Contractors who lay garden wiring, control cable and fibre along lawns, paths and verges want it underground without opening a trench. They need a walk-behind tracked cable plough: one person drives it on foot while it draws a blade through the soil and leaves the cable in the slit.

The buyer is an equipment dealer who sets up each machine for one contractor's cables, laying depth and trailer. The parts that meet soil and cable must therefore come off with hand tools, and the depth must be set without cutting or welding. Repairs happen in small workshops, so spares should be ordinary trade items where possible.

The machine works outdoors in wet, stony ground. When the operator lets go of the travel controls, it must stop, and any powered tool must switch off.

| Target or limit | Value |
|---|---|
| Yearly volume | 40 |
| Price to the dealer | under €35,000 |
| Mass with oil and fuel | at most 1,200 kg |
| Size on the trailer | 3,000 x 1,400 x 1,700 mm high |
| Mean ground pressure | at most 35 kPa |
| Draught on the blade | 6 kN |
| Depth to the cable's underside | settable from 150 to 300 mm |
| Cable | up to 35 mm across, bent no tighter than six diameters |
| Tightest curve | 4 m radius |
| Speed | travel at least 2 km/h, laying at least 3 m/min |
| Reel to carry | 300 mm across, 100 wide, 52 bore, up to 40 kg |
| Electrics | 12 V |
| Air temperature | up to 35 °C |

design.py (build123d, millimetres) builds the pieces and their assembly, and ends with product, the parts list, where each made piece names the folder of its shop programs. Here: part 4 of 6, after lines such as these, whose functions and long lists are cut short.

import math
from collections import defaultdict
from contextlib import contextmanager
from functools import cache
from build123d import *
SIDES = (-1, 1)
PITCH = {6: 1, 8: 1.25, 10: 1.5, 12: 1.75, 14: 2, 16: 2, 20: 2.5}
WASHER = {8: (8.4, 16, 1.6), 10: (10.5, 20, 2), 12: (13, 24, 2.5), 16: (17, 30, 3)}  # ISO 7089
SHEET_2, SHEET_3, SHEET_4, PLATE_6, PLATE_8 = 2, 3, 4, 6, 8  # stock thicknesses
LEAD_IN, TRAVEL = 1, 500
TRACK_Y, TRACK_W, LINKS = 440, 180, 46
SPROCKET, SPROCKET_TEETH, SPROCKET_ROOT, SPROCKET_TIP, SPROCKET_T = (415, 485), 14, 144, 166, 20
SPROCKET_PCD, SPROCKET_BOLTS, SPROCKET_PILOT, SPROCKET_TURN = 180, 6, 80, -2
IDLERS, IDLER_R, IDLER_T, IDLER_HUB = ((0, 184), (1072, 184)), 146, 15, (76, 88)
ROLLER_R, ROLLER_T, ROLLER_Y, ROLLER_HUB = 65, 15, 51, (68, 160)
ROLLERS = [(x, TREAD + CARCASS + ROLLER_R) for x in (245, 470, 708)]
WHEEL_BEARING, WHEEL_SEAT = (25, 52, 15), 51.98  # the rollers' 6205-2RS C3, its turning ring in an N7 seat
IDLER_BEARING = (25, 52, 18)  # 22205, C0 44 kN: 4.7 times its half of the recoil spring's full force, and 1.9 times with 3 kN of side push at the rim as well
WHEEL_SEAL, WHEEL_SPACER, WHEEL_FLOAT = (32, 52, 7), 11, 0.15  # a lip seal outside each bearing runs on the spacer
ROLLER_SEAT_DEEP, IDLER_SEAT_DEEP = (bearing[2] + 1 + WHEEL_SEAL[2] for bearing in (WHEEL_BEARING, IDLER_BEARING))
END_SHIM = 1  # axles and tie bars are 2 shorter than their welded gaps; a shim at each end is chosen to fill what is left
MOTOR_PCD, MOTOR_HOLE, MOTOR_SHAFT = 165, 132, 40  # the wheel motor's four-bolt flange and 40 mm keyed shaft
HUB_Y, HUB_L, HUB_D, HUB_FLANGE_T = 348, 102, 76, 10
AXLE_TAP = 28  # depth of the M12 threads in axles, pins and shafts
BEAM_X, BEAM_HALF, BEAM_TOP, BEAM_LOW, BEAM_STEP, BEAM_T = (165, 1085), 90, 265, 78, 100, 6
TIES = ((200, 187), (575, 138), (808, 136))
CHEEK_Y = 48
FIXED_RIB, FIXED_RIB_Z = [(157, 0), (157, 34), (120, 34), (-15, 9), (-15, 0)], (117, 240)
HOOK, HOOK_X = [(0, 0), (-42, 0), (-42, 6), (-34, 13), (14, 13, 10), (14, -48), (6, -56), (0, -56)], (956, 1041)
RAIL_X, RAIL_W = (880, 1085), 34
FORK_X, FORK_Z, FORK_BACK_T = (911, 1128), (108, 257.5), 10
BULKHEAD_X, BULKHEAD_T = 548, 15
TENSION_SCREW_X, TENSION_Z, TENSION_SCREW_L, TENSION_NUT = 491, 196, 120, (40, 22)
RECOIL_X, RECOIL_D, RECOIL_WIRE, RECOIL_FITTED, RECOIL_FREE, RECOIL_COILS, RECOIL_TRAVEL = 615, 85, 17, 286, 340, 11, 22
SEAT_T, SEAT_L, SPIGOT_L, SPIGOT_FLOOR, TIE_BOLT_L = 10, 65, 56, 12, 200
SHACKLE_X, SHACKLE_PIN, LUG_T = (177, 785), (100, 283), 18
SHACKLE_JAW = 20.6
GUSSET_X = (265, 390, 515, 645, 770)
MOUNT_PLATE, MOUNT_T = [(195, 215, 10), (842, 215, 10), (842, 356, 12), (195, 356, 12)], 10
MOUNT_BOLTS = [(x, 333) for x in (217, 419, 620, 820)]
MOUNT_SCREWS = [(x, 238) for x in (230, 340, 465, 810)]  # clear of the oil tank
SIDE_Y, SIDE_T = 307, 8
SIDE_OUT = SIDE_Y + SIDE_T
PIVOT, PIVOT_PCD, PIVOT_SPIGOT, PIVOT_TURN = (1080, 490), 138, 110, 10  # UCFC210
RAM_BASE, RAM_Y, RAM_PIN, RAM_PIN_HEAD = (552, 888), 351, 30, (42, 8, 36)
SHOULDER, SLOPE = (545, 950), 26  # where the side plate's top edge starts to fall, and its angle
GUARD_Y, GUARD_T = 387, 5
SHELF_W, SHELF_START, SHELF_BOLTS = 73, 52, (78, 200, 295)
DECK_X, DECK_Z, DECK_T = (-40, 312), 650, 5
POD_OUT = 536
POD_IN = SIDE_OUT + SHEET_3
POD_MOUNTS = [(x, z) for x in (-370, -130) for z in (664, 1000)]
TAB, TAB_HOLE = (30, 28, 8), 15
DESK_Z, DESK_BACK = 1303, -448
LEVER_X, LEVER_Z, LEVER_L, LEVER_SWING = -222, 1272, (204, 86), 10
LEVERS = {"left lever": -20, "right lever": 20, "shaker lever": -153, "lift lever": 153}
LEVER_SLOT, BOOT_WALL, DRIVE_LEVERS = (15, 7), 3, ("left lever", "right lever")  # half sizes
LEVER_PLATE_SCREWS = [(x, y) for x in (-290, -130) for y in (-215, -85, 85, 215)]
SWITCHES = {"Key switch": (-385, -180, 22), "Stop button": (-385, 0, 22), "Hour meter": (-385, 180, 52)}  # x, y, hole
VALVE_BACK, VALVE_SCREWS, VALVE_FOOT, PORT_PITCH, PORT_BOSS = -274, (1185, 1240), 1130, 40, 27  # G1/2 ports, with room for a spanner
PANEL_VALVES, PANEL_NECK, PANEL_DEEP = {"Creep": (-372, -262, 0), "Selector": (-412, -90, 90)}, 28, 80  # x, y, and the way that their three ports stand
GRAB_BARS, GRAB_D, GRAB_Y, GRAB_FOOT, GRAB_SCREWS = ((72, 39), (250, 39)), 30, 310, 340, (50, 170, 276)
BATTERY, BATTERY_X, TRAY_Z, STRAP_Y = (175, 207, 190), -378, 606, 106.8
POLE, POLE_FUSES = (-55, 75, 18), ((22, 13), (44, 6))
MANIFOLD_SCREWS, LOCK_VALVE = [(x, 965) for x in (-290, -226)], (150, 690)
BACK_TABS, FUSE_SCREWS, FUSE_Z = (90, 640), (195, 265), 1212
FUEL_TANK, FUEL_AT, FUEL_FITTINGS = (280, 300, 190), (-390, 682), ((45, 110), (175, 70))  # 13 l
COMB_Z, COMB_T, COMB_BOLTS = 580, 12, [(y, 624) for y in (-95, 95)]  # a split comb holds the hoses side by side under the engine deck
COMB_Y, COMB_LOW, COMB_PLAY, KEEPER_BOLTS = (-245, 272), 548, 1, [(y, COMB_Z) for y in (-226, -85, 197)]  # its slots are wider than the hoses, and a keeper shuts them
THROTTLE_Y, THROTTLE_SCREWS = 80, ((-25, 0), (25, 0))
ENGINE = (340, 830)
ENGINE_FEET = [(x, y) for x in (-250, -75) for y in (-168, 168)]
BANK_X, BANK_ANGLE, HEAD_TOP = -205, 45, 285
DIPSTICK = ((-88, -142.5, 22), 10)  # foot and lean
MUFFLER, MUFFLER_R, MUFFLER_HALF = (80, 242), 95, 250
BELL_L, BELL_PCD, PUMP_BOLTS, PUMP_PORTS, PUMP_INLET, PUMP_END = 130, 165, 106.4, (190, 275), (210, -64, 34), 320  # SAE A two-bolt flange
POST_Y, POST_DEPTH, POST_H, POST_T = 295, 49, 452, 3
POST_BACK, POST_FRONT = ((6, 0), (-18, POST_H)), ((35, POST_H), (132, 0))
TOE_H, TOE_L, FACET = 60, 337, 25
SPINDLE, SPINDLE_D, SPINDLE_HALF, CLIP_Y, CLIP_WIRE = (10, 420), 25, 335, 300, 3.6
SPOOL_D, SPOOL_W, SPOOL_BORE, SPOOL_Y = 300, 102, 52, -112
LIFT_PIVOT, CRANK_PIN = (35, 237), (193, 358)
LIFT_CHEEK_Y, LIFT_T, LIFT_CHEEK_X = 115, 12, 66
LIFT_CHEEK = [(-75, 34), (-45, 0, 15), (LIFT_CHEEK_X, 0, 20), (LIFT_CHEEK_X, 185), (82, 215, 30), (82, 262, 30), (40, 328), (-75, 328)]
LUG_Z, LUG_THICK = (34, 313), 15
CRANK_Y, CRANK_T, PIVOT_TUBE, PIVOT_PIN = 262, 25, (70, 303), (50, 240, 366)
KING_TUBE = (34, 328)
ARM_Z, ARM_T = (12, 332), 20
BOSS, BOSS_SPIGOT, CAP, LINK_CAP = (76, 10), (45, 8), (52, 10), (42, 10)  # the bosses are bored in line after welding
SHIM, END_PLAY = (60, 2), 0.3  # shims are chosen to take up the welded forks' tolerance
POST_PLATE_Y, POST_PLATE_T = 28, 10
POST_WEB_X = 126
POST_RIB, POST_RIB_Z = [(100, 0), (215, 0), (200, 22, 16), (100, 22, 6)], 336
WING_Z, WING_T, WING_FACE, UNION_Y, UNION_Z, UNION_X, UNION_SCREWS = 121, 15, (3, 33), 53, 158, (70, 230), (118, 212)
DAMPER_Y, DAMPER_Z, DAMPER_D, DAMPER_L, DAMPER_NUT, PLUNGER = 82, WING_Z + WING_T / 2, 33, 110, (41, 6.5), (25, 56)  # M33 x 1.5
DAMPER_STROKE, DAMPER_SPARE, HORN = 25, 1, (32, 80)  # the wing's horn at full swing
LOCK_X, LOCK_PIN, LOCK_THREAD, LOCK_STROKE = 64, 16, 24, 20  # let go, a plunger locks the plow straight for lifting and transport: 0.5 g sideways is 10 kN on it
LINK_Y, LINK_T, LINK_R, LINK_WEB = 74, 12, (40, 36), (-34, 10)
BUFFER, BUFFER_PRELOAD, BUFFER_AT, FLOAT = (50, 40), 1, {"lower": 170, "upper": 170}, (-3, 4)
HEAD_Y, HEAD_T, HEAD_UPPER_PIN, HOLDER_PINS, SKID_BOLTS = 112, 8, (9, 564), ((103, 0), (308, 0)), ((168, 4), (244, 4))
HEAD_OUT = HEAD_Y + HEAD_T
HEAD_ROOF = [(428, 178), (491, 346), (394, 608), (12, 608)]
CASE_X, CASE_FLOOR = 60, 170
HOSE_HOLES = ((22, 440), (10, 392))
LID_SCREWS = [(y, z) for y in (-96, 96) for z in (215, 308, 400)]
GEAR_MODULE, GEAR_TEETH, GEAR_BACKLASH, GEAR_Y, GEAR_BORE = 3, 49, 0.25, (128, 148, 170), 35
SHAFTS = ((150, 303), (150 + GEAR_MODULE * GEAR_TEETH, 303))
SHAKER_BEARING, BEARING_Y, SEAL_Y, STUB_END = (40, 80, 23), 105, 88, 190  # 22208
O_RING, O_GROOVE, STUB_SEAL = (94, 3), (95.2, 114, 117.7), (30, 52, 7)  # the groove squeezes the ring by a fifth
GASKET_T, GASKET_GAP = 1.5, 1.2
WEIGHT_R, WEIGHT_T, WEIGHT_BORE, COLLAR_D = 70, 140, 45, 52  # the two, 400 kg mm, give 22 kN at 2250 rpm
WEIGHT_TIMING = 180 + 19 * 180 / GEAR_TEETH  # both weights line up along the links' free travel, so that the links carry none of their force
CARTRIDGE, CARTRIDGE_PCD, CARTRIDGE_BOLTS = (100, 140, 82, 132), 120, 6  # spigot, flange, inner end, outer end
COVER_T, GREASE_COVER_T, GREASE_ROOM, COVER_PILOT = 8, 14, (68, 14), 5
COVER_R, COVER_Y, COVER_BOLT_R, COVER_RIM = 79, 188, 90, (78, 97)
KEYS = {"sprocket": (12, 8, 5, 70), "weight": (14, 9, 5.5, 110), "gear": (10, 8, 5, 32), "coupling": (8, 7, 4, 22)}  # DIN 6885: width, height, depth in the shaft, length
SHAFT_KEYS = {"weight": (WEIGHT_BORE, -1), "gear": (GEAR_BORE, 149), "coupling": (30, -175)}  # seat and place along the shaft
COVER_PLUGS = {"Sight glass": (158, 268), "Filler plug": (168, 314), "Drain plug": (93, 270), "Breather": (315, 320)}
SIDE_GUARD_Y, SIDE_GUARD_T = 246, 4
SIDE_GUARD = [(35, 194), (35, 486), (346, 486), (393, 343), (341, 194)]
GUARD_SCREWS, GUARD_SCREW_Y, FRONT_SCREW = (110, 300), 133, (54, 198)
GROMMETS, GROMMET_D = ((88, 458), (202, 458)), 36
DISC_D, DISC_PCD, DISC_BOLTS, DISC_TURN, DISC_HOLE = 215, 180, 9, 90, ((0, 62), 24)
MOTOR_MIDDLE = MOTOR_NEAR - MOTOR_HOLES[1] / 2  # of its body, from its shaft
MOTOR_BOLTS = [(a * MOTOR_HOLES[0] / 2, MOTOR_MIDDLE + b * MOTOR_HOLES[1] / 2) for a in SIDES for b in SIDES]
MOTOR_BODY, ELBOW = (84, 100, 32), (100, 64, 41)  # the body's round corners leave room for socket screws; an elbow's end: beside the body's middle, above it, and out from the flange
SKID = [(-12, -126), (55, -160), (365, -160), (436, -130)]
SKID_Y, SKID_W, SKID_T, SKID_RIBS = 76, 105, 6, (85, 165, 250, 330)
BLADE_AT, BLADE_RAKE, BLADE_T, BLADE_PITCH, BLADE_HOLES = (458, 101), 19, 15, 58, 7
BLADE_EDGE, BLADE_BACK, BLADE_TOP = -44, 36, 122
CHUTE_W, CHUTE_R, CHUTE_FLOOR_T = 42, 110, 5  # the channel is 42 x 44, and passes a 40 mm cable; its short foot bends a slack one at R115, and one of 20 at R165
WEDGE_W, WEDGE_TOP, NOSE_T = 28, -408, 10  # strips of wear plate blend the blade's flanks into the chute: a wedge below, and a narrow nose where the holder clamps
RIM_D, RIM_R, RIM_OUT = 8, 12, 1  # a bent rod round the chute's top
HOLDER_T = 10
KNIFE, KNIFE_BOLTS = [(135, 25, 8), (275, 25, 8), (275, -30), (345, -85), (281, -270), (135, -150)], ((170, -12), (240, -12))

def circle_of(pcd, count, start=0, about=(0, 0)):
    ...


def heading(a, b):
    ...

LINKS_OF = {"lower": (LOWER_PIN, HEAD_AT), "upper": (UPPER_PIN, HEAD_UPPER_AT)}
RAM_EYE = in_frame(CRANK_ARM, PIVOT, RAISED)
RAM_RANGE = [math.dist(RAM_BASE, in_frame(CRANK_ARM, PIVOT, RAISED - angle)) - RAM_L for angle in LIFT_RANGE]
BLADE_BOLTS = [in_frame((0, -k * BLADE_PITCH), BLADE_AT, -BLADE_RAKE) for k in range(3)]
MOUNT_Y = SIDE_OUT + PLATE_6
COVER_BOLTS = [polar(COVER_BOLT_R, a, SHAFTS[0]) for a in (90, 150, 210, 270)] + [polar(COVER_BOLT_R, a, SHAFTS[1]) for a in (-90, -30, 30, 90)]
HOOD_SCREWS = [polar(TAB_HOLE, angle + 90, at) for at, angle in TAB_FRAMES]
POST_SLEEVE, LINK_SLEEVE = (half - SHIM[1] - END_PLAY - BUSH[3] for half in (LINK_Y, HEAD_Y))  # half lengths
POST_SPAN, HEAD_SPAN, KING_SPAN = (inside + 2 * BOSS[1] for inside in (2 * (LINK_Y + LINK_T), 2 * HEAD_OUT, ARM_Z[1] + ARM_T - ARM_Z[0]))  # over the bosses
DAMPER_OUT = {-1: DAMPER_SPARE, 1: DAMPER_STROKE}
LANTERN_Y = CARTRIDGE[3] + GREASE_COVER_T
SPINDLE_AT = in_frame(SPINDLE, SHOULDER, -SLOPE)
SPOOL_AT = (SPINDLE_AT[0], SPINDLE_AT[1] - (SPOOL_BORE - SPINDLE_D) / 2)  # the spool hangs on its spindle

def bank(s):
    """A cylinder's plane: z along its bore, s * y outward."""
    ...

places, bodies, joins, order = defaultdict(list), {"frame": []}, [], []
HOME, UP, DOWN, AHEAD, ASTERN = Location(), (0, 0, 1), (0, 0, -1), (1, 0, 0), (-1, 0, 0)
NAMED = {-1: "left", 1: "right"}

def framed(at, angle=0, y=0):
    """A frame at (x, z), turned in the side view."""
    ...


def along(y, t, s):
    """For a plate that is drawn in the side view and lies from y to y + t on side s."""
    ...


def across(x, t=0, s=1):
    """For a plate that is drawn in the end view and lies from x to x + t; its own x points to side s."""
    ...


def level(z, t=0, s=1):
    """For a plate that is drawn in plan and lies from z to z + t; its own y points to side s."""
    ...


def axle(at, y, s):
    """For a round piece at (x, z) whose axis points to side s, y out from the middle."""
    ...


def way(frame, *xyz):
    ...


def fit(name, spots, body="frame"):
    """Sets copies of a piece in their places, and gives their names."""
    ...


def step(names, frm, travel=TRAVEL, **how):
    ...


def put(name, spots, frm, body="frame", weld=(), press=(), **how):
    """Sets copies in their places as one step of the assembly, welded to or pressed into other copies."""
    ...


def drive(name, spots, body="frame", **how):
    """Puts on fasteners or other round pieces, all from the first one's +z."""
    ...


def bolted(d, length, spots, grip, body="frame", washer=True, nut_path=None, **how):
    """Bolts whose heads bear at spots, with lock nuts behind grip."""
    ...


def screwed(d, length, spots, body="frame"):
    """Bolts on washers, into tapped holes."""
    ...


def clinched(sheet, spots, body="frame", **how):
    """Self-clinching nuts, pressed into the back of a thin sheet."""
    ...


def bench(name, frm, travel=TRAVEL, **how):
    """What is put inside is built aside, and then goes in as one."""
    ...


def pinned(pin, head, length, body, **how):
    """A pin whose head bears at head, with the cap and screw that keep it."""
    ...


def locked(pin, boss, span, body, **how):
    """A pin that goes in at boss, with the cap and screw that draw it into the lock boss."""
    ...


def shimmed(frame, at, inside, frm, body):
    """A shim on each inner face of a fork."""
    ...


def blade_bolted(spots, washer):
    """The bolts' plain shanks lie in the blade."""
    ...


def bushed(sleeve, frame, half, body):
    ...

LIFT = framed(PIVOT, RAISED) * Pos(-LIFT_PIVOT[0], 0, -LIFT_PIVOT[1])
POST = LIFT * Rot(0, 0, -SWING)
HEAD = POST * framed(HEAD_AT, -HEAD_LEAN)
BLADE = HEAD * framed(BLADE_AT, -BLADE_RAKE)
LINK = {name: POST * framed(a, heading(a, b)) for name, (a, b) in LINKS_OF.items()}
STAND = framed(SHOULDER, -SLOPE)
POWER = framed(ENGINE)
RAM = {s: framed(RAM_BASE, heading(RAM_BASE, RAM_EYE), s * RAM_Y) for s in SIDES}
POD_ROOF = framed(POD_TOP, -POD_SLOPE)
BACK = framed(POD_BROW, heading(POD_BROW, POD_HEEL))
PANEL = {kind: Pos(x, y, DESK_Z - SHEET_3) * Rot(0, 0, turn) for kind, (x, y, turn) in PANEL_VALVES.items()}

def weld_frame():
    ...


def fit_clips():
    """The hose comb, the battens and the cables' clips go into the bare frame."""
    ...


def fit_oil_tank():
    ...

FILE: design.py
def fit_wheel(body, on, hub, frame, width, deep, shaft, bearing, bearing_width):
    """The axle, two bearings, their seals and their spacers in a wheel."""
    pin = put(shaft, frame * Rot(90, 0, 0), (0, -1, 0), on)
    for s in SIDES:
        seat = frame * axle((0, 0), width / 2 - deep, s)
        inner, outer = fit(f"{bearing} inner", seat, on), fit(f"{bearing} outer", seat, body)
        step(inner + outer, (0, s, 0))
        joins.append([*outer, *hub, "press"])
        drive("Wheel spacer", seat * Pos(0, 0, bearing_width), on, press=pin)
        drive("Wheel seal", frame * axle((0, 0), width / 2 - WHEEL_SEAL[2], s), body, press=hub)


def fit_idler(body, on, frame, frm):
    with bench(body, frm):
        hub = put("Idler hub", frame * Rot(90, 0, 0), UP, body)
        wheels[body] = put("Idler disc", frame * along(-IDLER_T / 2, IDLER_T, -1), (0, -1, 0), body, weld=hub)[0], frame
        fit_wheel(body, on, hub, frame, IDLER_HUB[1], IDLER_SEAT_DEEP, "Idler axle", "Idler bearing", IDLER_BEARING[2])
    put("Axle shim", [frame * axle((0, 0), CHEEK_Y - END_SHIM, s) for s in SIDES], frm, on)


def fit_beam(side):
    mid, name, inside = Pos(0, side * TRACK_Y, 0), NAMED[side], BEAM_HALF - BEAM_T
    with bench(f"{name} track frame", (0, side, 0)):
        beam = put(f"{name.title()} beam", mid, UP)
        with bench(f"{name} bulkhead", DOWN):
            bulkhead = put("Bulkhead", mid * across(BULKHEAD_X), UP)
            drive("Tension nut", mid * Pos(BULKHEAD_X + BULKHEAD_T, 0, TENSION_Z) * Rot(0, 90, 0), weld=bulkhead)
        joins.append([*bulkhead, *beam, "weld"])
        end = put("Beam end", mid * across(BEAM_X[0] - PLATE_8), ASTERN, weld=beam)
        for s in SIDES:
            cheek = put("Idler cheek", mid * along(CHEEK_Y, PLATE_8, s), ASTERN, weld=end)
            put("Cheek rib", [mid * Pos(0, s * (CHEEK_Y + PLATE_8), 0) * level(z, PLATE_8, s) for z in FIXED_RIB_Z], (0, s, 0), weld=cheek)
            put("Slide rail", mid * Pos(0, s * (inside - RAIL_W), 0) * level(BEAM_STEP, PLATE_8, s), DOWN, weld=beam)
            put("Beam hook", [mid * Pos(0, s * BEAM_HALF, BEAM_TOP) * across(x, PLATE_8, s) for x in HOOK_X], (0, s, 1), weld=beam)
            put("Beam hook", [mid * Pos(x, s * BEAM_HALF, BEAM_STEP) * Rot(180, 0, 0) * across(0, PLATE_8, -s) for x in HOOK_X], (0, s, -1), weld=beam)
        put("Shackle lug", [mid * across(x - LUG_T / 2, LUG_T, side) for x in SHACKLE_X], UP, weld=beam)
        gussets = put("Beam gusset", [mid * across(x, PLATE_8, -side) for x in GUSSET_X], UP, weld=beam)
        put("Mount plate", along(MOUNT_Y, MOUNT_T, side), (0, -side, 0), weld=gussets)
        screw = mid * Pos(TENSION_SCREW_X, 0, TENSION_Z) * Rot(0, -90, 0)
        put("Nut M20", screw * Pos(0, 0, TENSION_SCREW_X - BULKHEAD_X), DOWN)  # it locks the screw
        put(f"Bolt M20x{TENSION_SCREW_L}", screw, None, path=[[-200, 0, 0], [0, 0, -400]])
        fork = f"{name} fork"
        with bench(fork, AHEAD):
            back = put("Fork back", mid * across(FORK_X[0] - FORK_BACK_T), UP, fork)
            spigot = mid * Pos(FORK_X[0] - FORK_BACK_T, 0, TENSION_Z) * Rot(0, 90, 0)
            drive("Spring spigot", spigot, fork, weld=back)
            for s in SIDES:
                cheek = put("Fork cheek", mid * along(CHEEK_Y, PLATE_8, s), AHEAD, fork, weld=back)
                for piece, z in (("Fork slide", FORK_Z[0]), ("Top slide", FORK_Z[1] - PLATE_8)):
                    put(piece, mid * Pos(0, s * CHEEK_Y, 0) * level(z, PLATE_8, s), AHEAD, fork, weld=cheek)
                put("Fork post", mid * across(BEAM_X[1] + RECOIL_TRAVEL, PLATE_8, s), AHEAD, fork, weld=cheek)
            put("Recoil spring", mid * Pos(RECOIL_X, 0, TENSION_Z) * Rot(0, 90, 0), ASTERN)
            drive("Spring seat", mid * Pos(RECOIL_X, 0, TENSION_Z) * Rot(0, -90, 0))  # a press shortens the spring until the tie bolt is in
            drive(f"Bolt M16x{TIE_BOLT_L}", spigot * Pos(0, 0, SPIGOT_FLOOR - SPIGOT_L))
            fit_idler(f"{name} plow idler", fork, mid * framed(IDLERS[1]), AHEAD)
            for s in SIDES:
                screwed(12, 30, [mid * axle(IDLERS[1], CHEEK_Y + PLATE_8, s)], fork)
        fit_idler(f"{name} console idler", "frame", mid * framed(IDLERS[0]), ASTERN)
        put("Tie bar", [mid * axle(at, 0, side) for at in TIES], DOWN)
        put("Tie shim", [mid * axle(at, inside - END_SHIM, s) for at in TIES for s in SIDES], DOWN)
        for k, at in enumerate(ROLLERS):
            body = f"{name} roller {k + 1}"
            with bench(body, DOWN):
                hub = put("Roller hub", mid * axle(at, 0, -1), UP, body)
                discs = [drive("Roller disc", mid * axle(at, ROLLER_Y, s), body, weld=hub)[0] for s in SIDES]
                wheels[body] = discs[0], mid * framed(at)
                fit_wheel(body, "frame", hub, mid * framed(at), ROLLER_HUB[1], ROLLER_SEAT_DEEP, "Roller axle", "Wheel bearing", WHEEL_BEARING[2])
            put("Axle shim", [mid * axle(at, inside - END_SHIM, s) for s in SIDES], DOWN)
        for s in SIDES:
            screwed(12, 30, [mid * axle(IDLERS[0], CHEEK_Y + PLATE_8, s)])
        screwed(12, 30, [mid * axle(at, BEAM_HALF, side) for at in ROLLERS])
        drive("Bolt M12x25", [mid * axle(at, BEAM_HALF, -side) for at in ROLLERS])
        drive("Bolt M16x25", [mid * axle(at, BEAM_HALF, -side) for at in TIES], travel=30)
        screwed(16, 30, [mid * axle(at, BEAM_HALF, side) for at in TIES])
    reach_in = lambda x: [[0, -side * 200, 0], *[[SPROCKET[0] - x, 0, 0]] * (x < DECK_X[1]), [0, 0, 1200]]
    for at in MOUNT_BOLTS:
        bolted(16, 50, [axle(at, -SIDE_Y, -side)], SIDE_T + PLATE_6 + MOUNT_T, path=reach_in(at[0]))
    for at in MOUNT_SCREWS:
        drive("Bolt M10x25", axle(at, -SIDE_Y, -side), path=reach_in(at[0]))
    for x, s in zip(SHACKLE_X, SIDES):
        eye = mid * Pos(x, side * SHACKLE_PIN[0], SHACKLE_PIN[1])
        body = f"shackle {len(shackles) + 1}"
        shackles[body] = eye * Rot(0, 0, 90 - 90 * side)
        put("Shackle", eye, (0, side, 0), body)
        drive("Shackle pin", eye * Rot(0, 90 * s, 0), body, travel=70)


def fit_track_drive(s):
    body, turned = f"{NAMED[s]} sprocket", framed(SPROCKET, SPROCKET_TURN)
    out, face, seat = (0, s, 0), HUB_Y + HUB_L - SPROCKET_T, turned * axle((0, 0), SIDE_OUT, s)
    studs = circle_of(MOTOR_PCD, 4, 45, SPROCKET)
    drive("Bolt M12x45", [axle(at, -SIDE_Y, -s) for at in studs], path=[[0, -s * 150, 0], [0, 0, 1200]])
    step(fit("Track motor", axle(SPROCKET, SIDE_OUT, s)) + fit("Track motor shaft", seat, body), out)
    drive("Washer M12", [axle(at, SIDE_OUT + 18, s) for at in studs])
    drive("Lock nut M12", [axle(at, SIDE_OUT + 18 + WASHER[12][2], s) for at in studs])
    put("Sprocket key", seat * Pos(MOTOR_SHAFT / 2 - KEYS["sprocket"][2], 0, HUB_Y - SIDE_OUT + 40), way(turned, *AHEAD), body)
    with bench(body, out):
        hub = put("Sprocket hub", turned * axle((0, 0), HUB_Y, s), out, body)
        put("Hub flange", turned * axle((0, 0), face - HUB_FLANGE_T, s), (0, -s, 0), body, weld=hub)
        wheels[body] = put("Sprocket", turned * axle((0, 0), face, s), out, body)[0], framed(SPROCKET, 0, s * TRACK_Y)
        bolted(12, 50, [turned * axle(at, HUB_FLANGE_T - face, -s) for at in circle_of(SPROCKET_PCD, SPROCKET_BOLTS)], HUB_FLANGE_T + SPROCKET_T, body)
    drive("End washer", turned * axle((0, 0), face, s), body)
    drive("Bolt M12x25", turned * axle((0, 0), face + PLATE_6, s), body)
    drive("Hub cap", turned * axle((0, 0), HUB_Y + HUB_L - 5, s), body, press=hub)
    put("Track", Pos(0, s * TRACK_Y, 0), None, in_place="wound")  # an endless belt, levered on with the tension screw backed off and the sprocket unbolted


def fit_console():
    plate = put("Lever plate", Pos(0, 0, DESK_Z), UP)
    joins.extend([boot, *plate, "snap"] for boot in put("Lever boot", [Pos(LEVER_X, LEVERS[lever], DESK_Z) for lever in DRIVE_LEVERS], UP))
    drive("Bolt M6x12", [Pos(x, y, DESK_Z + SHEET_2) for x, y in LEVER_PLATE_SCREWS])
    for body, y in LEVERS.items():
        pivot, (kind, length) = Pos(LEVER_X, y, LEVER_Z), ("Drive", LEVER_L[0]) if body in DRIVE_LEVERS else (body.split()[0].title(), LEVER_L[1])
        step(fit(f"{kind} valve", pivot) + fit(f"{kind} lever", pivot, body), None, path=[[0, 0, -260], [500, 0, 0], [0, 0, 700]])
        drive("Bolt M8x20", [Pos(VALVE_BACK, y, z) * Rot(0, -90, 0) for z in VALVE_SCREWS])
        put("Knob", pivot * Pos(0, 0, length), UP, body)
    for name, (x, y, hole) in SWITCHES.items():
        put(name, Pos(x, y, DESK_Z), UP)
        put(f"{name} nut", Pos(x, y, DESK_Z - SHEET_3 - 8), None, path=[[0, 0, -50], [-400, 0, 0]])
    for (kind, seat), grip in zip(PANEL.items(), ("knob", "handle")):
        valve = put(f"{kind} valve", seat, None, path=[[0, 0, -50], [-400, 0, 0]])
        put(f"{kind} valve nut", seat * Pos(0, 0, SHEET_3), UP)
        put(f"{kind} {grip}", seat, UP, press=valve)
    fuses = Pos(VALVE_BACK, sum(FUSE_SCREWS) / 2, FUSE_Z) * Rot(0, 0, -90) * Rot(90, 0, 0)
    put("Fuse box", fuses, ASTERN)
    drive("Bolt M6x10", [Pos(VALVE_BACK - 4, y, FUSE_Z) * Rot(0, -90, 0) for y in FUSE_SCREWS])
    put("Return manifold", axle((sum(x for x, _ in MANIFOLD_SCREWS) / 2, MANIFOLD_SCREWS[0][1]), -SIDE_OUT, -1), ASTERN)
    drive("Bolt M8x16", [axle(at, POD_IN, 1) for at in MANIFOLD_SCREWS])
    put("Oil cooler", along(POD_IN, 0, 1), (0, 1, 0))
    drive("Bolt M8x16", [axle(at, -SIDE_OUT, -1) for at in POD_MOUNTS], travel=60)
    tank = framed(FUEL_AT) * along(POD_IN, 0, -1)
    with bench("fuel tank", (0, -1, 0)):
        back = put("Fuel tank back", tank, UP)
        shell = put("Fuel tank shell", tank * Pos(0, 0, SHEET_3), (0, -1, 0), weld=back)
        end = put("Fuel tank end", tank * Pos(FUEL_TANK[0] - 40 + SHEET_2, 0, SHEET_3) * Rot(0, -90, 0), AHEAD, weld=back + shell)
        put("Fuel tank side", tank * Pos(0, 0, SHEET_3 + FUEL_TANK[2]), (0, -1, 0), weld=shell + end)
        necks = [tank * Pos(x, FUEL_TANK[1], SHEET_3 + deep) * Rot(-90, 0, 0) for x, deep in FUEL_FITTINGS]
        put("Tank boss", necks, UP, weld=shell)
        for name, neck in zip(("Fuel cap", "Fuel pickup"), necks):
            drive(name, neck * Pos(0, 0, 8))
    drive("Bolt M8x16", [axle(at, -SIDE_OUT, 1) for at in POD_MOUNTS], travel=60)
    drive("Lock nut M8", [axle(at, POD_IN + SHEET_3, -1) for at in POD_MOUNTS[::2]])
    drive("Lock nut M8", [axle(at, POD_IN + SHEET_3, -1) for at in POD_MOUNTS[1::2]], path=[[0, -25, 0], [0, 0, 70], [0, -TRAVEL, 0]])
    battery = put("Battery", Pos(BATTERY_X, 0, TRAY_Z), None, path=[[0, 0, 40], [-500, 0, 0]])
    put("Pole boot", Pos(BATTERY_X + POLE[0], -POLE[1], TRAY_Z + BATTERY[2]), None, press=battery, path=[[0, 0, 40], [-500, 0, 0]])
    put("Battery strap", Pos(BATTERY_X, 0, TRAY_Z + BATTERY[2]), None, path=[[0, 0, 40], [-500, 0, 0]])
    studs = [Pos(BATTERY_X, s * STRAP_Y, TRAY_Z + BATTERY[2] + SHEET_4) for s in SIDES]
    drive("Rod M6x215", [at * Pos(0, 0, 10) for at in studs], path=[[0, 0, 230], [-500, 0, 0]])
    drive("Lock nut M6", studs, path=[[0, 0, 40], [-500, 0, 0]])
    with bench("grab rail", UP):
        for at in GRAB_BARS:
            bar = put("Grab bar", POD_ROOF * axle(at, 0, 1), UP)
            for s in SIDES:
                drive("Tube insert", POD_ROOF * axle(at, GRAB_Y - 20, s), weld=bar)
        for s in SIDES:
            put(f"{NAMED[s].title()} grab bracket", POD_ROOF * along(GRAB_Y, 0, s), (0, s, 0))
            drive("Button screw M10x20", [POD_ROOF * axle(at, GRAB_Y + SHEET_4, s) for at in GRAB_BARS])
    drive("Bolt M6x12", [POD_ROOF * Pos(x, s * GRAB_FOOT, SHEET_4) for x in GRAB_SCREWS for s in SIDES])
    clamp = POD_ROOF * framed(GRAB_BARS[1], 0, THROTTLE_Y)
    step(fit("Throttle", clamp) + fit("Throttle lever", clamp), way(clamp, *UP))
    put("Throttle strap", clamp, None, path=[[0, 0, -25], [150, 0, 0], [0, 0, 400]])
    drive("Bolt M6x16", [clamp * Pos(*at, -4) * Rot(180, 0, 0) for at in THROTTLE_SCREWS], path=[way(clamp, 0, 0, -40), [200, 0, 0], [0, 0, 400]])


def fit_engine():
    shaft = POWER * Rot(0, -90, 0) * Rot(180, 0, 0)  # z along the crankshaft, x up
    dip = POWER * Pos(*DIPSTICK[0]) * Rot(DIPSTICK[1], 0, 0)
    with bench("power pack", UP, 1200):
        parts = [n for name in ("Engine block", "Fan shroud", "Air cleaner", "Starter", "Muffler", "Muffler guard", "Intake", "Starter boot", "Fuel filter") for n in fit(name, POWER)]
        for s in SIDES:
            parts += fit("Rocker cover", POWER * bank(s).location * Pos(-7, 0, HEAD_TOP))
            parts += fit("Head bolts", POWER * bank(s).location)
            parts += fit("Lifting eye", POWER * across(BANK_X - 77, 2, s))
            parts += fit("Cylinder tin", POWER * bank(s).location * Rot(0, 0, 90 - 90 * s) * Pos(0, 70, 145))
        parts += fit("Oil cap", POWER * bank(-1).location * Pos(-32, 22, HEAD_TOP + 58)) + fit("Starter cap", POWER * Pos(-150, -200, -90) * Rot(0, 90, 0))
        parts += fit("Oil filter", POWER * axle((-170, -75), 150, 1)) + fit("Tail pipe", POWER * axle((MUFFLER[0] - 12, MUFFLER[1]), MUFFLER_HALF, -1))
        parts += fit("Dipstick tube", dip) + fit("Dipstick", dip * Pos(0, 0, 290))
        step(parts + fit("Crankshaft", POWER, "crank"), UP)
        put("Pump coupling", shaft * Pos(0, 0, 20), AHEAD, "crank")
        put("Bell housing", shaft, AHEAD)
        drive("Bolt M10x30", [shaft * Pos(x, y, 12) for x, y in circle_of(BELL_PCD, 4, 45)])
        step(fit("Pump", POWER) + fit("Pump shaft", POWER, "crank"), AHEAD)
        drive("Bolt M10x30", [shaft * Pos(x, y, BELL_L + 14) for x, y in circle_of(PUMP_BOLTS, 2, 90)])
    drive("Bolt M10x25", [Pos(ENGINE[0] + x, y, DECK_Z - DECK_T) * Rot(180, 0, 0) for x, y in ENGINE_FEET], travel=600)


def fit_damper(s):
    axis, wall = LIFT * Pos(0, s * DAMPER_Y, DAMPER_Z) * Rot(0, 90, 0), LIFT_CHEEK[0][0]
    home = HORN[0] - DAMPER_SPARE
    with bench(f"{NAMED[s]} damper", way(axis, *UP)):
        step(fit("Damper", axis * Pos(0, 0, home - 3 - DAMPER_L), "lift") + fit("Damper plunger", axis * Pos(0, 0, home + DAMPER_OUT[s]), f"{NAMED[s]} plunger"), UP)
        put("Damper nut", axis * Pos(0, 0, wall + PLATE_8), way(axis, *DOWN), "lift")
    drive("Damper nut", axis * Pos(0, 0, wall) * Rot(180, 0, 0), "lift")


def fit_lift():
    body, crank = "lift", LIFT * framed(LIFT_PIVOT, heading(LIFT_PIVOT, CRANK_PIN))
    king = LIFT * Pos(0, 0, sum(KING_TUBE) / 2)
    studs = circle_of(PIVOT_PCD, 4, PIVOT_TURN, PIVOT)
    for s in SIDES:
        drive("Bolt M14x55", [axle(at, -SIDE_Y, -s) for at in studs], travel=70)
    with bench("lift frame", way(framed(PIVOT, PIVOT_TURN + 45), *AHEAD), 900):
        tube = put("King tube", king, UP, body)
        rib = put("Lift rib", LIFT * Pos(0, 0, LIFT_PIVOT[1] - PLATE_8 / 2), way(LIFT, *UP), body, weld=tube)
        lugs = [put(name, LIFT * Pos(0, 0, z), way(LIFT, 0, 0, s), body, weld=tube)[0] for name, z, s in zip(("Lift lug", "Lock lug"), LUG_Z, SIDES)]
        back = put("Lift back", LIFT * across(LIFT_CHEEK[0][0]), way(LIFT, *ASTERN), body, weld=lugs)
        for s in SIDES:
            out = (0, s, 0)
            cheek = put("Lift cheek", LIFT * along(LIFT_CHEEK_Y, LIFT_T, s), out, body, weld=lugs + rib + back)
            stub = put("Pivot tube", LIFT * axle(LIFT_PIVOT, 0, s), out, body, weld=cheek)
            arm = put("Crank", crank * along(CRANK_Y, CRANK_T, s), out, body, weld=stub)
            put("Crank gusset", crank * level(-PLATE_8 / 2, PLATE_8, s), way(crank, *AHEAD), body, weld=stub + arm)
            put("Crank pin", LIFT * axle(CRANK_PIN, 0, s), out, body, weld=arm)
        bushed(tube, king, (KING_TUBE[1] - KING_TUBE[0]) / 2, body)
        for s in SIDES:
            fit_damper(s)
    for s in SIDES:
        out, seat = (0, s, 0), framed(PIVOT, PIVOT_TURN) * axle((0, 0), SIDE_OUT, s)
        step(fit("Flange bearing", seat) + fit("Bearing insert", seat, body), out)
        drive("Lock nut M14", [axle(at, SIDE_OUT + 24, s) for at in studs])
        drive("Pivot pin", LIFT * axle(LIFT_PIVOT, 0, s), body)
        drive("Pivot washer", LIFT * axle(LIFT_PIVOT, PIVOT_PIN[2] + 0.3, s), body)
        screwed(16, 160, [LIFT * axle(LIFT_PIVOT, PIVOT_PIN[2] + 0.3 + PLATE_6, s)], body)
        ram = fit("Ram barrel", RAM[s], f"{NAMED[s]} barrel") + fit("Ram rod", RAM[s], f"{NAMED[s]} rod")
        step(ram, out, turn={"at": [RAM_EYE[0], s * RAM_Y, RAM_EYE[1]], "axis": [0, 1, 0], "angle": 60})
        drive("End washer", LIFT * axle(CRANK_PIN, RAM_Y + 13, s), body)
        drive("Bolt M12x25", LIFT * axle(CRANK_PIN, RAM_Y + 13 + PLATE_6, s), body)
        pinned("Ram pin", axle(RAM_BASE, GUARD_Y + GUARD_T + 8, s), GUARD_Y + GUARD_T - SIDE_Y + 16, "frame", travel=45)


def weld_head():
    body, toward = "head", lambda *v: way(HEAD, *v)
    wall = put("Case wall", HEAD, UP, body)
    clinched(wall, [HEAD * Pos(CASE_X + SHEET_4, y, z) * Rot(0, 90, 0) for y, z in LID_SCREWS], body)
    plate = {s: put(f"{NAMED[s].title()} head plate", HEAD * along(HEAD_Y, HEAD_T, s), toward(0, s, 0), body, weld=wall) for s in SIDES}
    roof = put("Head roof", HEAD, toward(1, 0, 0.6), body, weld=plate[-1] + plate[1])
    put("Hose angle", [HEAD * Pos(150, s * 76, HEAD_ROOF[-1][1]) for s in SIDES], toward(*UP), body, weld=roof)
    for s in SIDES:
        drive("Pin boss" if s > 0 else "Lock boss", [HEAD * axle(at, HEAD_OUT, s) for at in ((0, 0), HEAD_UPPER_PIN)], body, weld=plate[s])
        drive("Pin boss", [HEAD * axle(at, HEAD_OUT, s) for at in HOLDER_PINS], body, weld=plate[s])
        put("Guard rail", [HEAD * level(z, PLATE_8, s) for z in (SIDE_GUARD[0][1] - 4, SIDE_GUARD[1][1] + 4 - PLATE_8)], toward(0, s, 0), body, weld=plate[s])
    return plate

def fit_rotor(body, shaft, at, plate):
    timed, toward = HEAD * framed(at, WEIGHT_TIMING), lambda *v: way(HEAD, *v)
    axis, driving = timed * axle((0, 0), 0, 1), shaft == "Drive shaft"
    key = lambda name: axis * Pos(SHAFT_KEYS[name][0] / 2 - KEYS[name][2], 0, SHAFT_KEYS[name][1])
    put("Weight", axis * Pos(0, 0, -WEIGHT_T / 2), toward(*ASTERN), body)
    with bench(body, toward(0, -1, 0)):
        put(shaft, axis, UP, body)
        put("Weight key", key("weight"), way(timed, *AHEAD), body)
    drive("Shaft spacer", axis, body)
    for s in SIDES:
        seat = HEAD * axle(at, 0, s)
        with bench(f"{body} {NAMED[s]} bearing", toward(0, s, 0)):
            cartridge = drive("Bearing cartridge", seat, "head")
            drive("Shaft seal", seat * Pos(0, 0, SEAL_Y), "head", press=cartridge)
            inner, outer = fit("Shaker bearing inner", seat * Pos(0, 0, BEARING_Y), body), fit("Shaker bearing outer", seat * Pos(0, 0, BEARING_Y), "head")
            step(inner + outer, toward(0, s, 0))
            joins.append([*outer, *cartridge, "press"])
            if s > 0:
                joins.append([*put("O-ring", seat * Pos(0, 0, sum(O_GROOVE[1:]) / 2), toward(0, -1, 0), "head"), *cartridge, "snap"])  # stretched over the spigot, into its groove
    put("Gear key", key("gear"), None, body, path=[way(timed, 20, 0, 0), toward(0, 200, 0)])
    screws = lambda seat, y: [seat * Pos(*spot, y) for spot in circle_of(CARTRIDGE_PCD, CARTRIDGE_BOLTS, 30)]
    seat = HEAD * axle(at, 0, 1)
    drive("Bearing cover", seat, "head")
    drive("Bolt M8x30", screws(seat, CARTRIDGE[3] + COVER_T), "head")
    drive("Timing gear", axis, body)
    drive("End washer", axis * Pos(0, 0, GEAR_Y[2]), body)
    drive("Bolt M12x25", axis * Pos(0, 0, GEAR_Y[2] + PLATE_6), body)
    seat = HEAD * framed(at, 0 if driving else 120) * axle((0, 0), 0, -1)  # each nipple points to one of the guard's openings
    lid = drive("Seal cover" if driving else "Blind cover", seat, "head")
    drive("Grease nipple", seat * Pos(-CARTRIDGE[1] / 2, 0, CARTRIDGE[3] + GREASE_COVER_T / 2) * Rot(0, -90, 0), "head", travel=20)
    if not driving:
        drive("Bolt M8x35", screws(seat, LANTERN_Y), "head")
        return
    drive("Stub seal", seat * Pos(0, 0, LANTERN_Y + COVER_PILOT - STUB_SEAL[2]), "head", press=lid)
    put("Coupling key", key("coupling"), way(timed, *AHEAD), body, travel=60)
    drive("Motor coupling", timed * axle((0, 0), STUB_END - 33, -1), body)
    with bench("lantern", toward(0, -1, 0)):
        tube = drive("Lantern tube", seat, "head")
        put("Lantern foot", seat * Pos(0, 0, LANTERN_Y), toward(0, 1, 0), "head", weld=tube)
        drive("Motor ring", seat * Pos(0, 0, SIDE_GUARD_Y - PLATE_8), "head", weld=tube)
    drive("Bolt M8x45", screws(seat, LANTERN_Y + PLATE_8), "head")
    drive("Pilot ring", seat, "head")


def close_head(plate):
    body, toward = "head", lambda *v: way(HEAD, *v)
    for grommet in drive("Head grommet", [HEAD * axle(at, HEAD_Y, -1) for at in HOSE_HOLES], body):
        joins.append([grommet, *plate[-1], "snap"])
    put("Case lid", HEAD * across(CASE_X - SHEET_3), toward(*ASTERN), body)
    drive("Bolt M6x12", [HEAD * Pos(CASE_X - SHEET_3, y, z) * Rot(0, -90, 0) for y, z in LID_SCREWS], body)
    put("Cover gasket", HEAD * along(HEAD_OUT + (GASKET_GAP - GASKET_T) / 2, GASKET_T, 1), toward(0, 1, 0), body)
    with bench("gear cover", toward(0, 1, 0)):
        rim = put("Cover flange", HEAD * along(HEAD_OUT + GASKET_GAP, SHEET_4, 1), UP, body)
        bands = [put("Cover band", HEAD * axle(at, HEAD_OUT + GASKET_GAP + SHEET_4, 1) * Rot(0, 0, turn), toward(0, 1, 0), body, weld=rim)[0] for at, turn in zip(SHAFTS, (180, 0))]
        joins.append([*bands, "weld"])
        put("Cover lid", HEAD * along(COVER_Y, PLATE_6, 1), toward(0, 1, 0), body, weld=bands)
        for name, at in COVER_PLUGS.items():
            drive(name, HEAD * axle(at, COVER_Y + PLATE_6, 1), body)
    drive("Bolt M6x12", [HEAD * axle(at, HEAD_OUT + GASKET_GAP + SHEET_4, 1) for at in COVER_BOLTS], body)
    face, (low, high) = SIDE_GUARD_Y + SIDE_GUARD_T, (SIDE_GUARD[0][1] - 8, SIDE_GUARD[1][1] + 8)
    with bench("motor guard", toward(0, -1, 0)):
        guard = put("Left side guard", HEAD * along(SIDE_GUARD_Y, 0, -1), UP, body)
        for at in GROMMETS:
            joins.append([*drive("Grommet", HEAD * axle(at, SIDE_GUARD_Y, -1), body), *guard, "snap"])
    put("Right side guard", HEAD * along(SIDE_GUARD_Y, 0, 1), toward(0, 1, 0), body)
    for s in SIDES:
        drive("Bolt M8x12", [HEAD * Pos(x, s * GUARD_SCREW_Y, high) for x in GUARD_SCREWS], body)
        drive("Bolt M8x12", [HEAD * Pos(x, s * GUARD_SCREW_Y, low) * Rot(180, 0, 0) for x in GUARD_SCREWS], body, path=[toward(0, 0, -60), toward(0, s * 300, 0)])
    drive("Motor disc", HEAD * axle(SHAFTS[0], face, -1), body)  # over the pilot ring
    drive("Bolt M8x20", [HEAD * axle(at, face + PLATE_8, -1) for at in circle_of(DISC_PCD, DISC_BOLTS, DISC_TURN, SHAFTS[0])], body)
    motor = HEAD * axle(SHAFTS[0], face + PLATE_8, -1)
    elbows = fit("Motor elbow", [motor * Pos(s * MOTOR_BODY[0] / 2, MOTOR_MIDDLE, ELBOW[2]) * Rot(0, 90 - 90 * s, 0) for s in SIDES], body)
    case = fit("Motor flange", motor, body) + fit("Gear motor", motor, body) + fit("Motor cap", motor * Pos(0, MOTOR_MIDDLE, 0), body)
    step(case + elbows + fit("Gear motor shaft", motor * Rot(0, 0, WEIGHT_TIMING), "drive rotor"), toward(0, -1, 0))
    joins.extend([part, "Gear motor-1", "press"] for part in ("Motor flange-1", "Motor cap-1"))  # flange and cap sit on pilots and are held by the motor's own tie screws
    drive("Socket screw M8x25", [motor * Pos(x, y, 16) for x, y in MOTOR_BOLTS], body)
    for s in SIDES:
        put(f"{NAMED[s].title()} front guard", HEAD * along(SIDE_GUARD_Y + 1, 0, s), toward(*ASTERN), body)
    for z, turn in ((low - SHEET_3, 180), (high + SHEET_3, 0)):
        for s in SIDES:
            head = HEAD * Pos(FRONT_SCREW[0], s * FRONT_SCREW[1], z) * Rot(turn, 0, 0)
            drive("Bolt M8x20", head, body)
            drive("Lock nut M8", head * Pos(0, 0, -SHEET_3 - SIDE_GUARD_T) * Rot(180, 0, 0), body, path=[way(head, 0, 0, -25), toward(-40, 0, 0), toward(0, s * 200, 0)])


def fit_blade():
    body, toward, half = "head", lambda *v: way(HEAD, *v), BLADE_T / 2
    with bench("blade holder", toward(*DOWN)):
        for s in SIDES:
            with bench(f"{NAMED[s]} holder", toward(0, s, 0)):
                plate = put("Holder plate", HEAD * along(half, HOLDER_T, s), UP, body)
                drive("Holder sleeve", [HEAD * axle(at, half + HOLDER_T, s) for at in HOLDER_PINS], body, weld=plate)
            if s < 0:
                put("Sod knife", HEAD * along(-half, BLADE_T, -1), toward(0, 1, 0), body)
        blade_bolted(KNIFE_BOLTS, False)
    for at in HOLDER_PINS:
        shimmed(HEAD, at, HEAD_Y, DOWN, body)
        pinned("Holder pin", HEAD * axle(at, HEAD_SPAN / 2, -1), HEAD_SPAN, body)
    with bench("blade", way(BLADE, *AHEAD)):
        blade = put("Blade", BLADE * along(-half, BLADE_T, -1), UP, body)
        floor = put("Chute floor", BLADE * Rot(90, 0, 0), way(BLADE, 1, 0, 1), body, weld=blade)
        sides = [put("Chute side", BLADE * along(CHUTE_W / 2, SHEET_3, s), toward(0, s, 0), body, weld=floor)[0] for s in SIDES]
        back = put("Chute back", BLADE * Rot(90, 0, 0), way(BLADE, *AHEAD), body, weld=sides)
        for s in SIDES:
            put(f"{NAMED[s].title()} chute wedge", BLADE * along(half, 0, s), toward(0, s, 0), body, weld=blade + [sides[s > 0]])
            put("Chute nose", BLADE * Pos(BLADE_BACK, s * half, (BLADE_TOP + WEDGE_TOP) / 2) * Plane(origin=(0, 0, 0), x_dir=(0, -s, 0), z_dir=ASTERN).location, toward(0, s, 0), body, weld=blade + [sides[s > 0]])
        put("Cable loop", BLADE * Rot(90, 0, 0), way(BLADE, *AHEAD), body, weld=back)
        put("Chute rim", BLADE * Pos(0, 0, BLADE_TOP + RIM_D / 2), way(BLADE, *UP), body, weld=sides + back)
    blade_bolted(BLADE_BOLTS, True)
    for s in SIDES:
        with bench(f"{NAMED[s]} skid", toward(0, s, 0)):
            skid = put("Skid", HEAD * Pos(0, s * (SKID_Y + SKID_W / 2), SKID[1][1]), UP, body)
            bracket = put("Skid bracket", HEAD * along(HEAD_OUT, PLATE_8, s), toward(*UP), body, weld=skid)
            put("Skid rib", [HEAD * Pos(0, s * (HEAD_OUT + PLATE_8), SKID[1][1] + SKID_T) * across(x, SKID_T, s) for x in SKID_RIBS], toward(0, s, 1), body, weld=skid + bracket)
        drive("Bolt M16x40", [HEAD * axle(at, HEAD_OUT + PLATE_8, s) for at in SKID_BOLTS], body)
        put("Lock nut M16", [HEAD * axle(at, -HEAD_Y, -s) for at in SKID_BOLTS], None, body, path=[toward(0, -s * 42, 0), toward(0, 0, -400)])


def fit_post():
    body, toward = "post", lambda *v: way(POST, *v)
    arm = put("Lower arm", POST * Pos(0, 0, ARM_Z[0]), UP, body)
    put("Arm rib", POST * Pos(0, 0, ARM_Z[0] - LIFT_T), toward(*DOWN), body, weld=arm)
    web = put("Post web", POST * across(POST_WEB_X), toward(*UP), body, weld=arm)
    plates = [put("Post plate", POST * along(POST_PLATE_Y, POST_PLATE_T, s), toward(0, s, 0), body, weld=arm + web)[0] for s in SIDES]
    top = put("Upper arm", POST * Pos(0, 0, ARM_Z[1]), toward(*ASTERN), body, weld=plates)
    drive("Pin boss", POST * Pos(0, 0, ARM_Z[0]) * Rot(180, 0, 0), body, weld=arm)
    drive("Lock boss", POST * Pos(0, 0, ARM_Z[1] + ARM_T), body, weld=top)
    for s, plate in zip(SIDES, plates):
        put("Stop wing", POST * level(WING_Z, WING_T, s), toward(0, s, 0), body, weld=[plate])
        put("Post rib", POST * Pos(0, s * (POST_PLATE_Y + POST_PLATE_T), 0) * level(POST_RIB_Z, LINK_T, s), toward(0, s, 0), body, weld=[plate])
    fitted = BUFFER[1] - BUFFER_PRELOAD
    seats = {"lower": LINK["lower"] * Pos(BUFFER_AT["lower"], 0, sum(LINK_WEB) + fitted) * Rot(180, 0, 0), "upper": LINK["upper"] * Pos(BUFFER_AT["upper"], 0, LINK_WEB[0] - fitted)}
    sleeves, eyes = {}, {name: frame * Rot(90, 0, 0) * Rot(0, 0, -90) for name, frame in LINK.items()}
    for name, seat in seats.items():
        put("Buffer seat", seat * Pos(0, 0, -POST_PLATE_T), way(seat, *AHEAD), body, weld=plates)
        sleeves[name] = drive("Post sleeve", eyes[name], body, weld=plates)
    for name, seat in seats.items():
        bushed(sleeves[name], eyes[name], POST_SLEEVE, body)
        drive("Buffer", seat, body)
    lock = POST * Pos(LOCK_X, 0, ARM_Z[1] + ARM_T)
    step(fit("Swing lock", lock, body) + fit("Swing lock pin", lock, "lock pin"), toward(*UP))
    put("Hose union", [POST * Pos(0, s * UNION_Y, UNION_Z) for s in SIDES], toward(*AHEAD), body)
    for s in SIDES:
        drive("Bolt M8x25", [POST * Pos(x, s * UNION_Y, WING_Z) * Rot(180, 0, 0) for x in UNION_SCREWS], body, path=[toward(0, 0, -28), toward(0, s * 200, 0)])


def fit_link(name):
    body, frame, title = f"{name} link", LINK[name], name.title()
    eye = frame * Pos(math.dist(*LINKS_OF[name]), 0, 0) * Rot(90, 0, 0)
    with bench(body, way(frame, *AHEAD)):
        web = put(f"{title} link web", frame * Pos(0, 0, LINK_WEB[0]), UP, body)
        arms = [put(f"{title} link arm", frame * along(LINK_Y, LINK_T, s), way(frame, 0, s, 0), body, weld=web)[0] for s in SIDES]
        sleeve = drive("Link sleeve", eye, body, weld=arms)
        for s, arm in zip(SIDES, arms):
            drive("Pin boss" if s > 0 else "Lock boss", frame * axle((0, 0), LINK_Y + LINK_T, s), body, weld=[arm])
        bushed(sleeve, eye, LINK_SLEEVE, body)
    shimmed(frame, (0, 0), LINK_Y, UP if name == "upper" else DOWN, body)
    locked("Post pin", frame * axle((0, 0), POST_SPAN / 2, 1), POST_SPAN, body)


def fit_plow():
    with bench("plow", way(LIFT, *AHEAD), 1200):
        fit_post()
        for name in LINK:
            fit_link(name)
        with bench("head", way(POST, *AHEAD), 900):
            plate = weld_head()
            fit_rotor("driven rotor", "Driven shaft", SHAFTS[1], plate)
            fit_rotor("drive rotor", "Drive shaft", SHAFTS[0], plate)
            close_head(plate)
            fit_blade()
        for at in ((0, 0), HEAD_UPPER_PIN):
            shimmed(HEAD, at, HEAD_Y, ASTERN, "head")
            locked("Head pin", HEAD * axle(at, HEAD_SPAN / 2, 1), HEAD_SPAN, "head")
    put("Shim", POST * Pos(0, 0, ARM_Z[1] - SHIM[1]), way(POST, *ASTERN), "post", travel=100)
    locked("King pin", POST * Pos(0, 0, ARM_Z[0] - BOSS[1]) * Rot(180, 0, 0), KING_SPAN, "post", travel=60)


def fit_reel():
    toward = lambda *v: way(STAND, *v)
    for s in SIDES:
        side, face = NAMED[s].title(), STAND * along(POST_Y, 0, s)
        with bench(f"{NAMED[s]} stand", toward(*UP)):
            plate = put("Stand plate", STAND * along(POST_Y - POST_DEPTH - POST_T, POST_T, s), UP)
            feet = put("Stand foot", [STAND * Pos(x, s * (POST_Y - POST_DEPTH / 2), 0) for x in SHELF_BOLTS], (0, s, 0), weld=plate)
            post = put(f"{side} stand post", face, (0, s, 0), weld=plate + feet[:1])
            put(f"{side} stand toe", face, (0, s, 0), weld=plate + feet[1:])
            put("Post cap", STAND * Pos(POST_BACK[1][0] - 6, s * POST_Y, 0) * level(POST_H, POST_T, s), toward(*UP), weld=post + plate)
            put("Toe cap", STAND * framed((TOE_L, 0), 90 + SLOPE, s * POST_Y) * level(-POST_T, POST_T, s), AHEAD, weld=plate)
        drive("Bolt M8x16", [STAND * Pos(x, s * (SIDE_Y - SHELF_W / 2), -PLATE_8) * Rot(180, 0, 0) for x in SHELF_BOLTS], path=[toward(0, 0, -25), [0, -s * 100, 0], [0, 0, 900]])
    put("Spool", axle(SPOOL_AT, SPOOL_Y, 1), UP, "spool")
    spindle = framed(SPINDLE_AT, 100) * Rot(90, 0, 0)
    bar = put("Spindle", spindle, (0, -1, 0), "spindle", travel=800)
    for clip in put("R-clip", [spindle * Pos(0, 0, s * CLIP_Y) for s in SIDES], way(spindle, *AHEAD), "spindle"):
        joins.append([clip, *bar, "snap"])


def shut_comb():
    """Once the hoses lie in the comb, its keeper goes on through the console's open back."""
    face, out = DECK_X[0] - 2 * COMB_T, [[0, 0, 400], [-TRAVEL, 0, 0]]
    put("Comb keeper", across(face), None, path=[[0, 0, -60], [-100, 0, 0], [0, 0, 60], *out])
    seats = [Pos(face, y, z) * Rot(0, -90, 0) for y, z in KEEPER_BOLTS]
    drive("Washer M8", seats, path=[[-100, 0, 0], *out])
    bolted(8, 40, [at * Pos(0, 0, WASHER[8][2]) for at in seats], 2 * COMB_T + WASHER[8][2], path=[[-100, 0, 0], *out], nut_path=[[30, 0, 0], [0, 0, -60], [-150, 0, 0], [0, 0, 60], *out])


def fit_covers():
    put("Back panel", BACK * Pos(0, 0, -SHEET_2), ASTERN)
    drive("Bolt M8x12", [BACK * Pos(x, s * (SIDE_OUT - TAB_HOLE), -SHEET_2) * Rot(180, 0, 0) for x in BACK_TABS for s in SIDES])
    for s in SIDES:
        put(f"{NAMED[s].title()} hood", along(POD_OUT, 0, s), (0, s, 0))
        screwed(8, 16, [axle(at, POD_OUT + SHEET_2, s) for at in HOOD_SCREWS])


wheels, shackles = {}, {}
weld_frame()
fit_clips()
for side in SIDES:
    fit_beam(side)
fit_oil_tank()
for side in SIDES:
    fit_track_drive(side)
fit_console()
fit_engine()
fit_lift()
fit_plow()
fit_reel()
shut_comb()
fit_covers()


# ---------------------------------------------------------------- what each piece is
RED, BLACK, ZINC, STEEL = "#e0201a paint", "#2b2c30 paint", "zinc steel", "structural steel S355"
MILD, SHEET, WEAR = "mild steel S235", "steel DC01", "wear steel 450 HB"
MADE = {
    (STEEL, RED): "Side plate, Nose plate, Beam pad, Ram boss",
    (MILD, RED): "Floor, End wall, Engine deck, Liner, Guard keel, Ram guard, Stand shelf, Tank lug, Console wall, Console floor, Battery tray, Valve bracket, Desk, Pod floor, Left pod back, Right pod back, "
                 "Panel tab, Bolt keeper, Oil tank shell, Oil tank wall, Oil tank top, Tank boss, Drain boss, Suction boss, Filter ring",
    ("steel C45", RED): "Sprocket",
    (SHEET, "#404247 paint"): "Left hood, Right hood, Back panel, Lever plate, Battery strap",
    (MILD, "#55575c paint"): "Fuel tank back, Fuel tank shell, Fuel tank end, Fuel tank side",
    (MILD, BLACK): "Left beam, Right beam, Bulkhead, Beam end, Idler cheek, Cheek rib, Slide rail, Beam hook, Shackle lug, Beam gusset, Mount plate, Left grab bracket, Right grab bracket, Grab bar, Wall batten, Roof batten, "
                   "Stand plate, Stand foot, Left stand post, Right stand post, Left stand toe, Right stand toe, Post cap, Toe cap, Case wall, Case lid, Head roof, Hose angle, Guard rail, "
                   "Left side guard, Right side guard, Left front guard, Right front guard, Lantern foot, Motor ring, Motor disc, Cover flange, Cover band, Cover lid, Skid, Skid bracket, Skid rib",
    (STEEL, BLACK): "Tension nut, Fork back, Spring spigot, Fork cheek, Fork slide, Top slide, Fork post, Idler hub, Idler disc, Roller hub, Roller disc, Sprocket hub, Hub flange, King tube, Lift lug, Lock lug, Lift rib, Lift back, Lift cheek, Pivot tube, Crank, Crank gusset, Crank pin, "
                    "Lower arm, Arm rib, Post web, Post plate, Upper arm, Stop wing, Post rib, Buffer seat, Post sleeve, Lower link web, Lower link arm, Upper link web, Upper link arm, Link sleeve, Pin boss, Lock boss, Lantern tube, "
                    "Left head plate, Right head plate, Holder plate, Holder sleeve",
    ("steel C45", "blackened steel"): "Spring seat, Pin cap, Bearing cartridge, Bearing cover, Seal cover, Blind cover, Pilot ring, Shaft spacer",
    ("steel C45", ZINC): "Roller axle, Idler axle, Wheel spacer, Tie bar, Pivot pin, Link cap, Spindle",
    (STEEL, ZINC): "End washer",
    (STEEL, "blackened steel"): "Pivot washer",
    ("alloy steel 42CrMo4", ZINC): "King pin, Holder pin, Ram pin",
    ("alloy steel 42CrMo4", "blackened steel"): "Post pin, Head pin, Drive shaft, Driven shaft",
    ("case-hardening steel 16MnCr5", "steel"): "Timing gear",
    (MILD, "blackened steel"): "Weight",
    ("phosphor bronze", "bronze"): "Bush",
    ("spring steel", "blackened steel"): "Recoil spring",
    ("rubber NBR", "black rubber"): "Cover gasket",
    ("PP", "#1c1c1e plastic"): "Hose comb, Comb keeper",
    (WEAR, "steel"): "Blade, Sod knife, Left chute wedge, Right chute wedge, Chute nose",
    (MILD, "steel"): "Chute floor, Chute side, Chute back, Chute rim, Cable loop, Oil tank baffle",
}


def tapped(d, a, b, pitch=None, male=False):
    return {"male": male, "d": d, "pitch": pitch or PITCH[d], "from": list(a), "to": list(b)}


def unit(name, **parts):
    """The parts of one bought unit, each (finish, material, grams[, threads])."""
    return {key.replace("_", " "): {"bought": name, "finish": finish, "material": material, "grams": grams, **({"threads": threads[0]} if threads else {})} for key, (finish, material, grams, *threads) in parts.items()}


ALLOY, PLASTIC, DARK = "aluminium", "plastic", "#1c1c1e plastic"
BOSS_THREAD = [tapped(30, (0, 0, 0), (0, 0, -12), 2, True)]
VALVE_THREADS = [tapped(8, (VALVE_BACK + PLATE_6 - LEVER_X, 0, z - LEVER_Z), (VALVE_BACK + PLATE_6 - LEVER_X + 18, 0, z - LEVER_Z)) for z in VALVE_SCREWS]
NECK_THREAD, NECK_NUT_THREAD = [tapped(PANEL_NECK, (0, 0, 0), (0, 0, 14), 1.5, True)], [tapped(PANEL_NECK, (0, 0, 8), (0, 0, 0), 1.5)]
WORK_LEVER_THREAD = [tapped(8, (0, 0, LEVER_L[1]), (0, 0, LEVER_L[1] - 16), male=True)]
WITH_NUTS = ("M6x20", "M8x40", "M10x60", "M12x45", "M12x50", "M14x55", "M16x40", "M16x50", f"M20x{TENSION_SCREW_L}")  # other screws carry a patch that locks and seals, DIN 267-27
HIGH_TENSILE = ("M12x25", "M12x30", f"M16x{TIE_BOLT_L}")
BOUGHT = {
    **unit("rubber track 180 x 72 x 46, steel cord and core bars", Track=("#3a3a3c rubber", "rubber", 27000)),
    **unit("orbital wheel motor 400 cm3, 880 N m at 160 bar, 200 bar intermittent, 40 mm keyed shaft on tapered roller bearings, with spring-applied brake 1100 N m and overcentre and brake-release valve",
           Track_motor=("black paint", "cast iron", 17500),
           Track_motor_shaft=("steel", "steel", 2000, [tapped(12, (0, 0, 114), (0, 0, 114 - AXLE_TAP))])),
    **unit("bow shackle 2 t, 16 mm screw pin", Shackle=(ZINC, "steel", 260, [tapped(16, (s * SHACKLE_JAW / 2, 0, 0), (s * (SHACKLE_JAW / 2 + 13), 0, 0)) for s in SIDES]),
           Shackle_pin=("#1f9a6a paint", "steel", 130, [tapped(16, (0, 0, -SHACKLE_JAW / 2), (0, 0, -SHACKLE_JAW / 2 - 23), male=True)])),
    **unit("rubber plug for a 56 mm bore", Hub_cap=("black rubber", "rubber", 15)),
    **unit("flange bearing UCFC210", Flange_bearing=(RED, "cast iron", 2200), Bearing_insert=("blackened steel", "steel", 700)),
    **unit(f"double-acting hydraulic cylinder 50/30 x {RAM_RANGE[1] - RAM_RANGE[0]:.0f}, 160 bar, with a spherical rod eye and hose-burst valves", Ram_barrel=(BLACK, "steel", 4800), Ram_rod=("chrome", "steel", 2700)),
    **unit("polyurethane rubber buffer 90 Shore A, 50 x 40, M10 stud", Buffer=("black rubber", "rubber", 150, [tapped(10, (0, 0, 0), (0, 0, -POST_PLATE_T), male=True)])),
    **unit(f"hydraulic shock absorber M33 x 1.5, stroke {DAMPER_STROKE}, 170 J at low speed, with guided plunger, return spring and two lock nuts",
           Damper=("blackened steel", "steel", 480, [tapped(DAMPER_D, (0, 0, 0), (0, 0, 80), 1.5, True)]), Damper_plunger=("steel", "steel", 160),
           Damper_nut=("blackened steel", "steel", 25, [tapped(DAMPER_D, (0, 0, DAMPER_NUT[1]), (0, 0, 0), 1.5)])),
    **unit(f"spring-loaded indexing plunger M24 x 2, hardened {LOCK_PIN} mm pin, stroke {LOCK_STROKE}, with rest position",
           Swing_lock=("blackened steel", "steel", 110, [tapped(LOCK_THREAD, (0, 0, 0), (0, 0, -ARM_T), 2, True)]), Swing_lock_pin=("blackened steel", "steel", 110)),
    **unit("straight hose union 1/2 with its two ferrules and clamps", Hose_union=(ZINC, "steel", 480, [tapped(8, (x, 0, -22), (x, 0, -9)) for x in UNION_SCREWS])),
    **unit("gear motor 19 cm3, group 2 European flange, 200 bar, 3000 rpm, with 25 bar shaft seal, anti-cavitation check valve and elbows", Gear_motor=("#146446 paint", ALLOY, 1500, [tapped(20, *[(s * (MOTOR_BODY[0] / 2 - deep), MOTOR_MIDDLE, ELBOW[2]) for deep in (0, 14)], 1.5) for s in SIDES]), Motor_flange=(ALLOY, ALLOY, 450), Motor_cap=(ALLOY, ALLOY, 400),
           Motor_elbow=(ZINC, "steel", 200, [tapped(20, (0, 0, 0), (-12, 0, 0), 1.5, True)]), Gear_motor_shaft=("steel", "steel", 450)),
    **unit("jaw coupling size 28, bores 30 and 18", Motor_coupling=("steel", "steel", 1100)),
    **unit("jaw coupling size 28, bores 36.5 and 18", Pump_coupling=("steel", "steel", 1300)),
    **unit("spherical roller bearing 22208 C4", Shaker_bearing_inner=("steel", "steel", 220), Shaker_bearing_outer=("steel", "steel", 310)),
    **unit("radial shaft seal 52 x 72 x 8 FKM", Shaft_seal=("black rubber", "rubber FKM", 25)),
    **unit("radial shaft seal 30 x 52 x 7 FKM", Stub_seal=("black rubber", "rubber FKM", 15)),
    **unit("rubber grommet 36 mm for 4 mm sheet", Grommet=("black rubber", "rubber", 8)),
    **unit("rubber grommet 36 mm for 8 mm plate", Head_grommet=("black rubber", "rubber", 10)),
    **unit("rubber grommet 56 mm", Wall_grommet=("black rubber", "rubber", 14)),
    **unit("oil sight glass M16 x 1.5 with its seal", Sight_glass=("brass", "brass", 25, [tapped(16, (0, 0, 0), (0, 0, -9), 1.5, True)])),
    **unit("screw plug M16 x 1.5 with its seal", Filler_plug=(ZINC, "steel", 30, [tapped(16, (0, 0, 0), (0, 0, -9), 1.5, True)])),
    **unit("breather plug M16 x 1.5 with its seal", Breather=(ZINC, "steel", 30, [tapped(16, (0, 0, 0), (0, 0, -9), 1.5, True)])),
    **unit("magnetic drain plug M16 x 1.5 with its seal", Drain_plug=(ZINC, "steel", 30, [tapped(16, (0, 0, 0), (0, 0, -9), 1.5, True)])),
    **unit("magnetic drain plug DIN 908 M30 x 2 with its seal", Tank_plug=(ZINC, "steel", 80, [tapped(30, (0, 0, 0), (0, 0, -10), 2, True)])),
    **unit("hexagon bolt ISO 4014 M16 x 65, class 10.9", Blade_bolt=(ZINC, "steel", 135, [tapped(16, (0, 0, -27), (0, 0, -65), male=True)])),
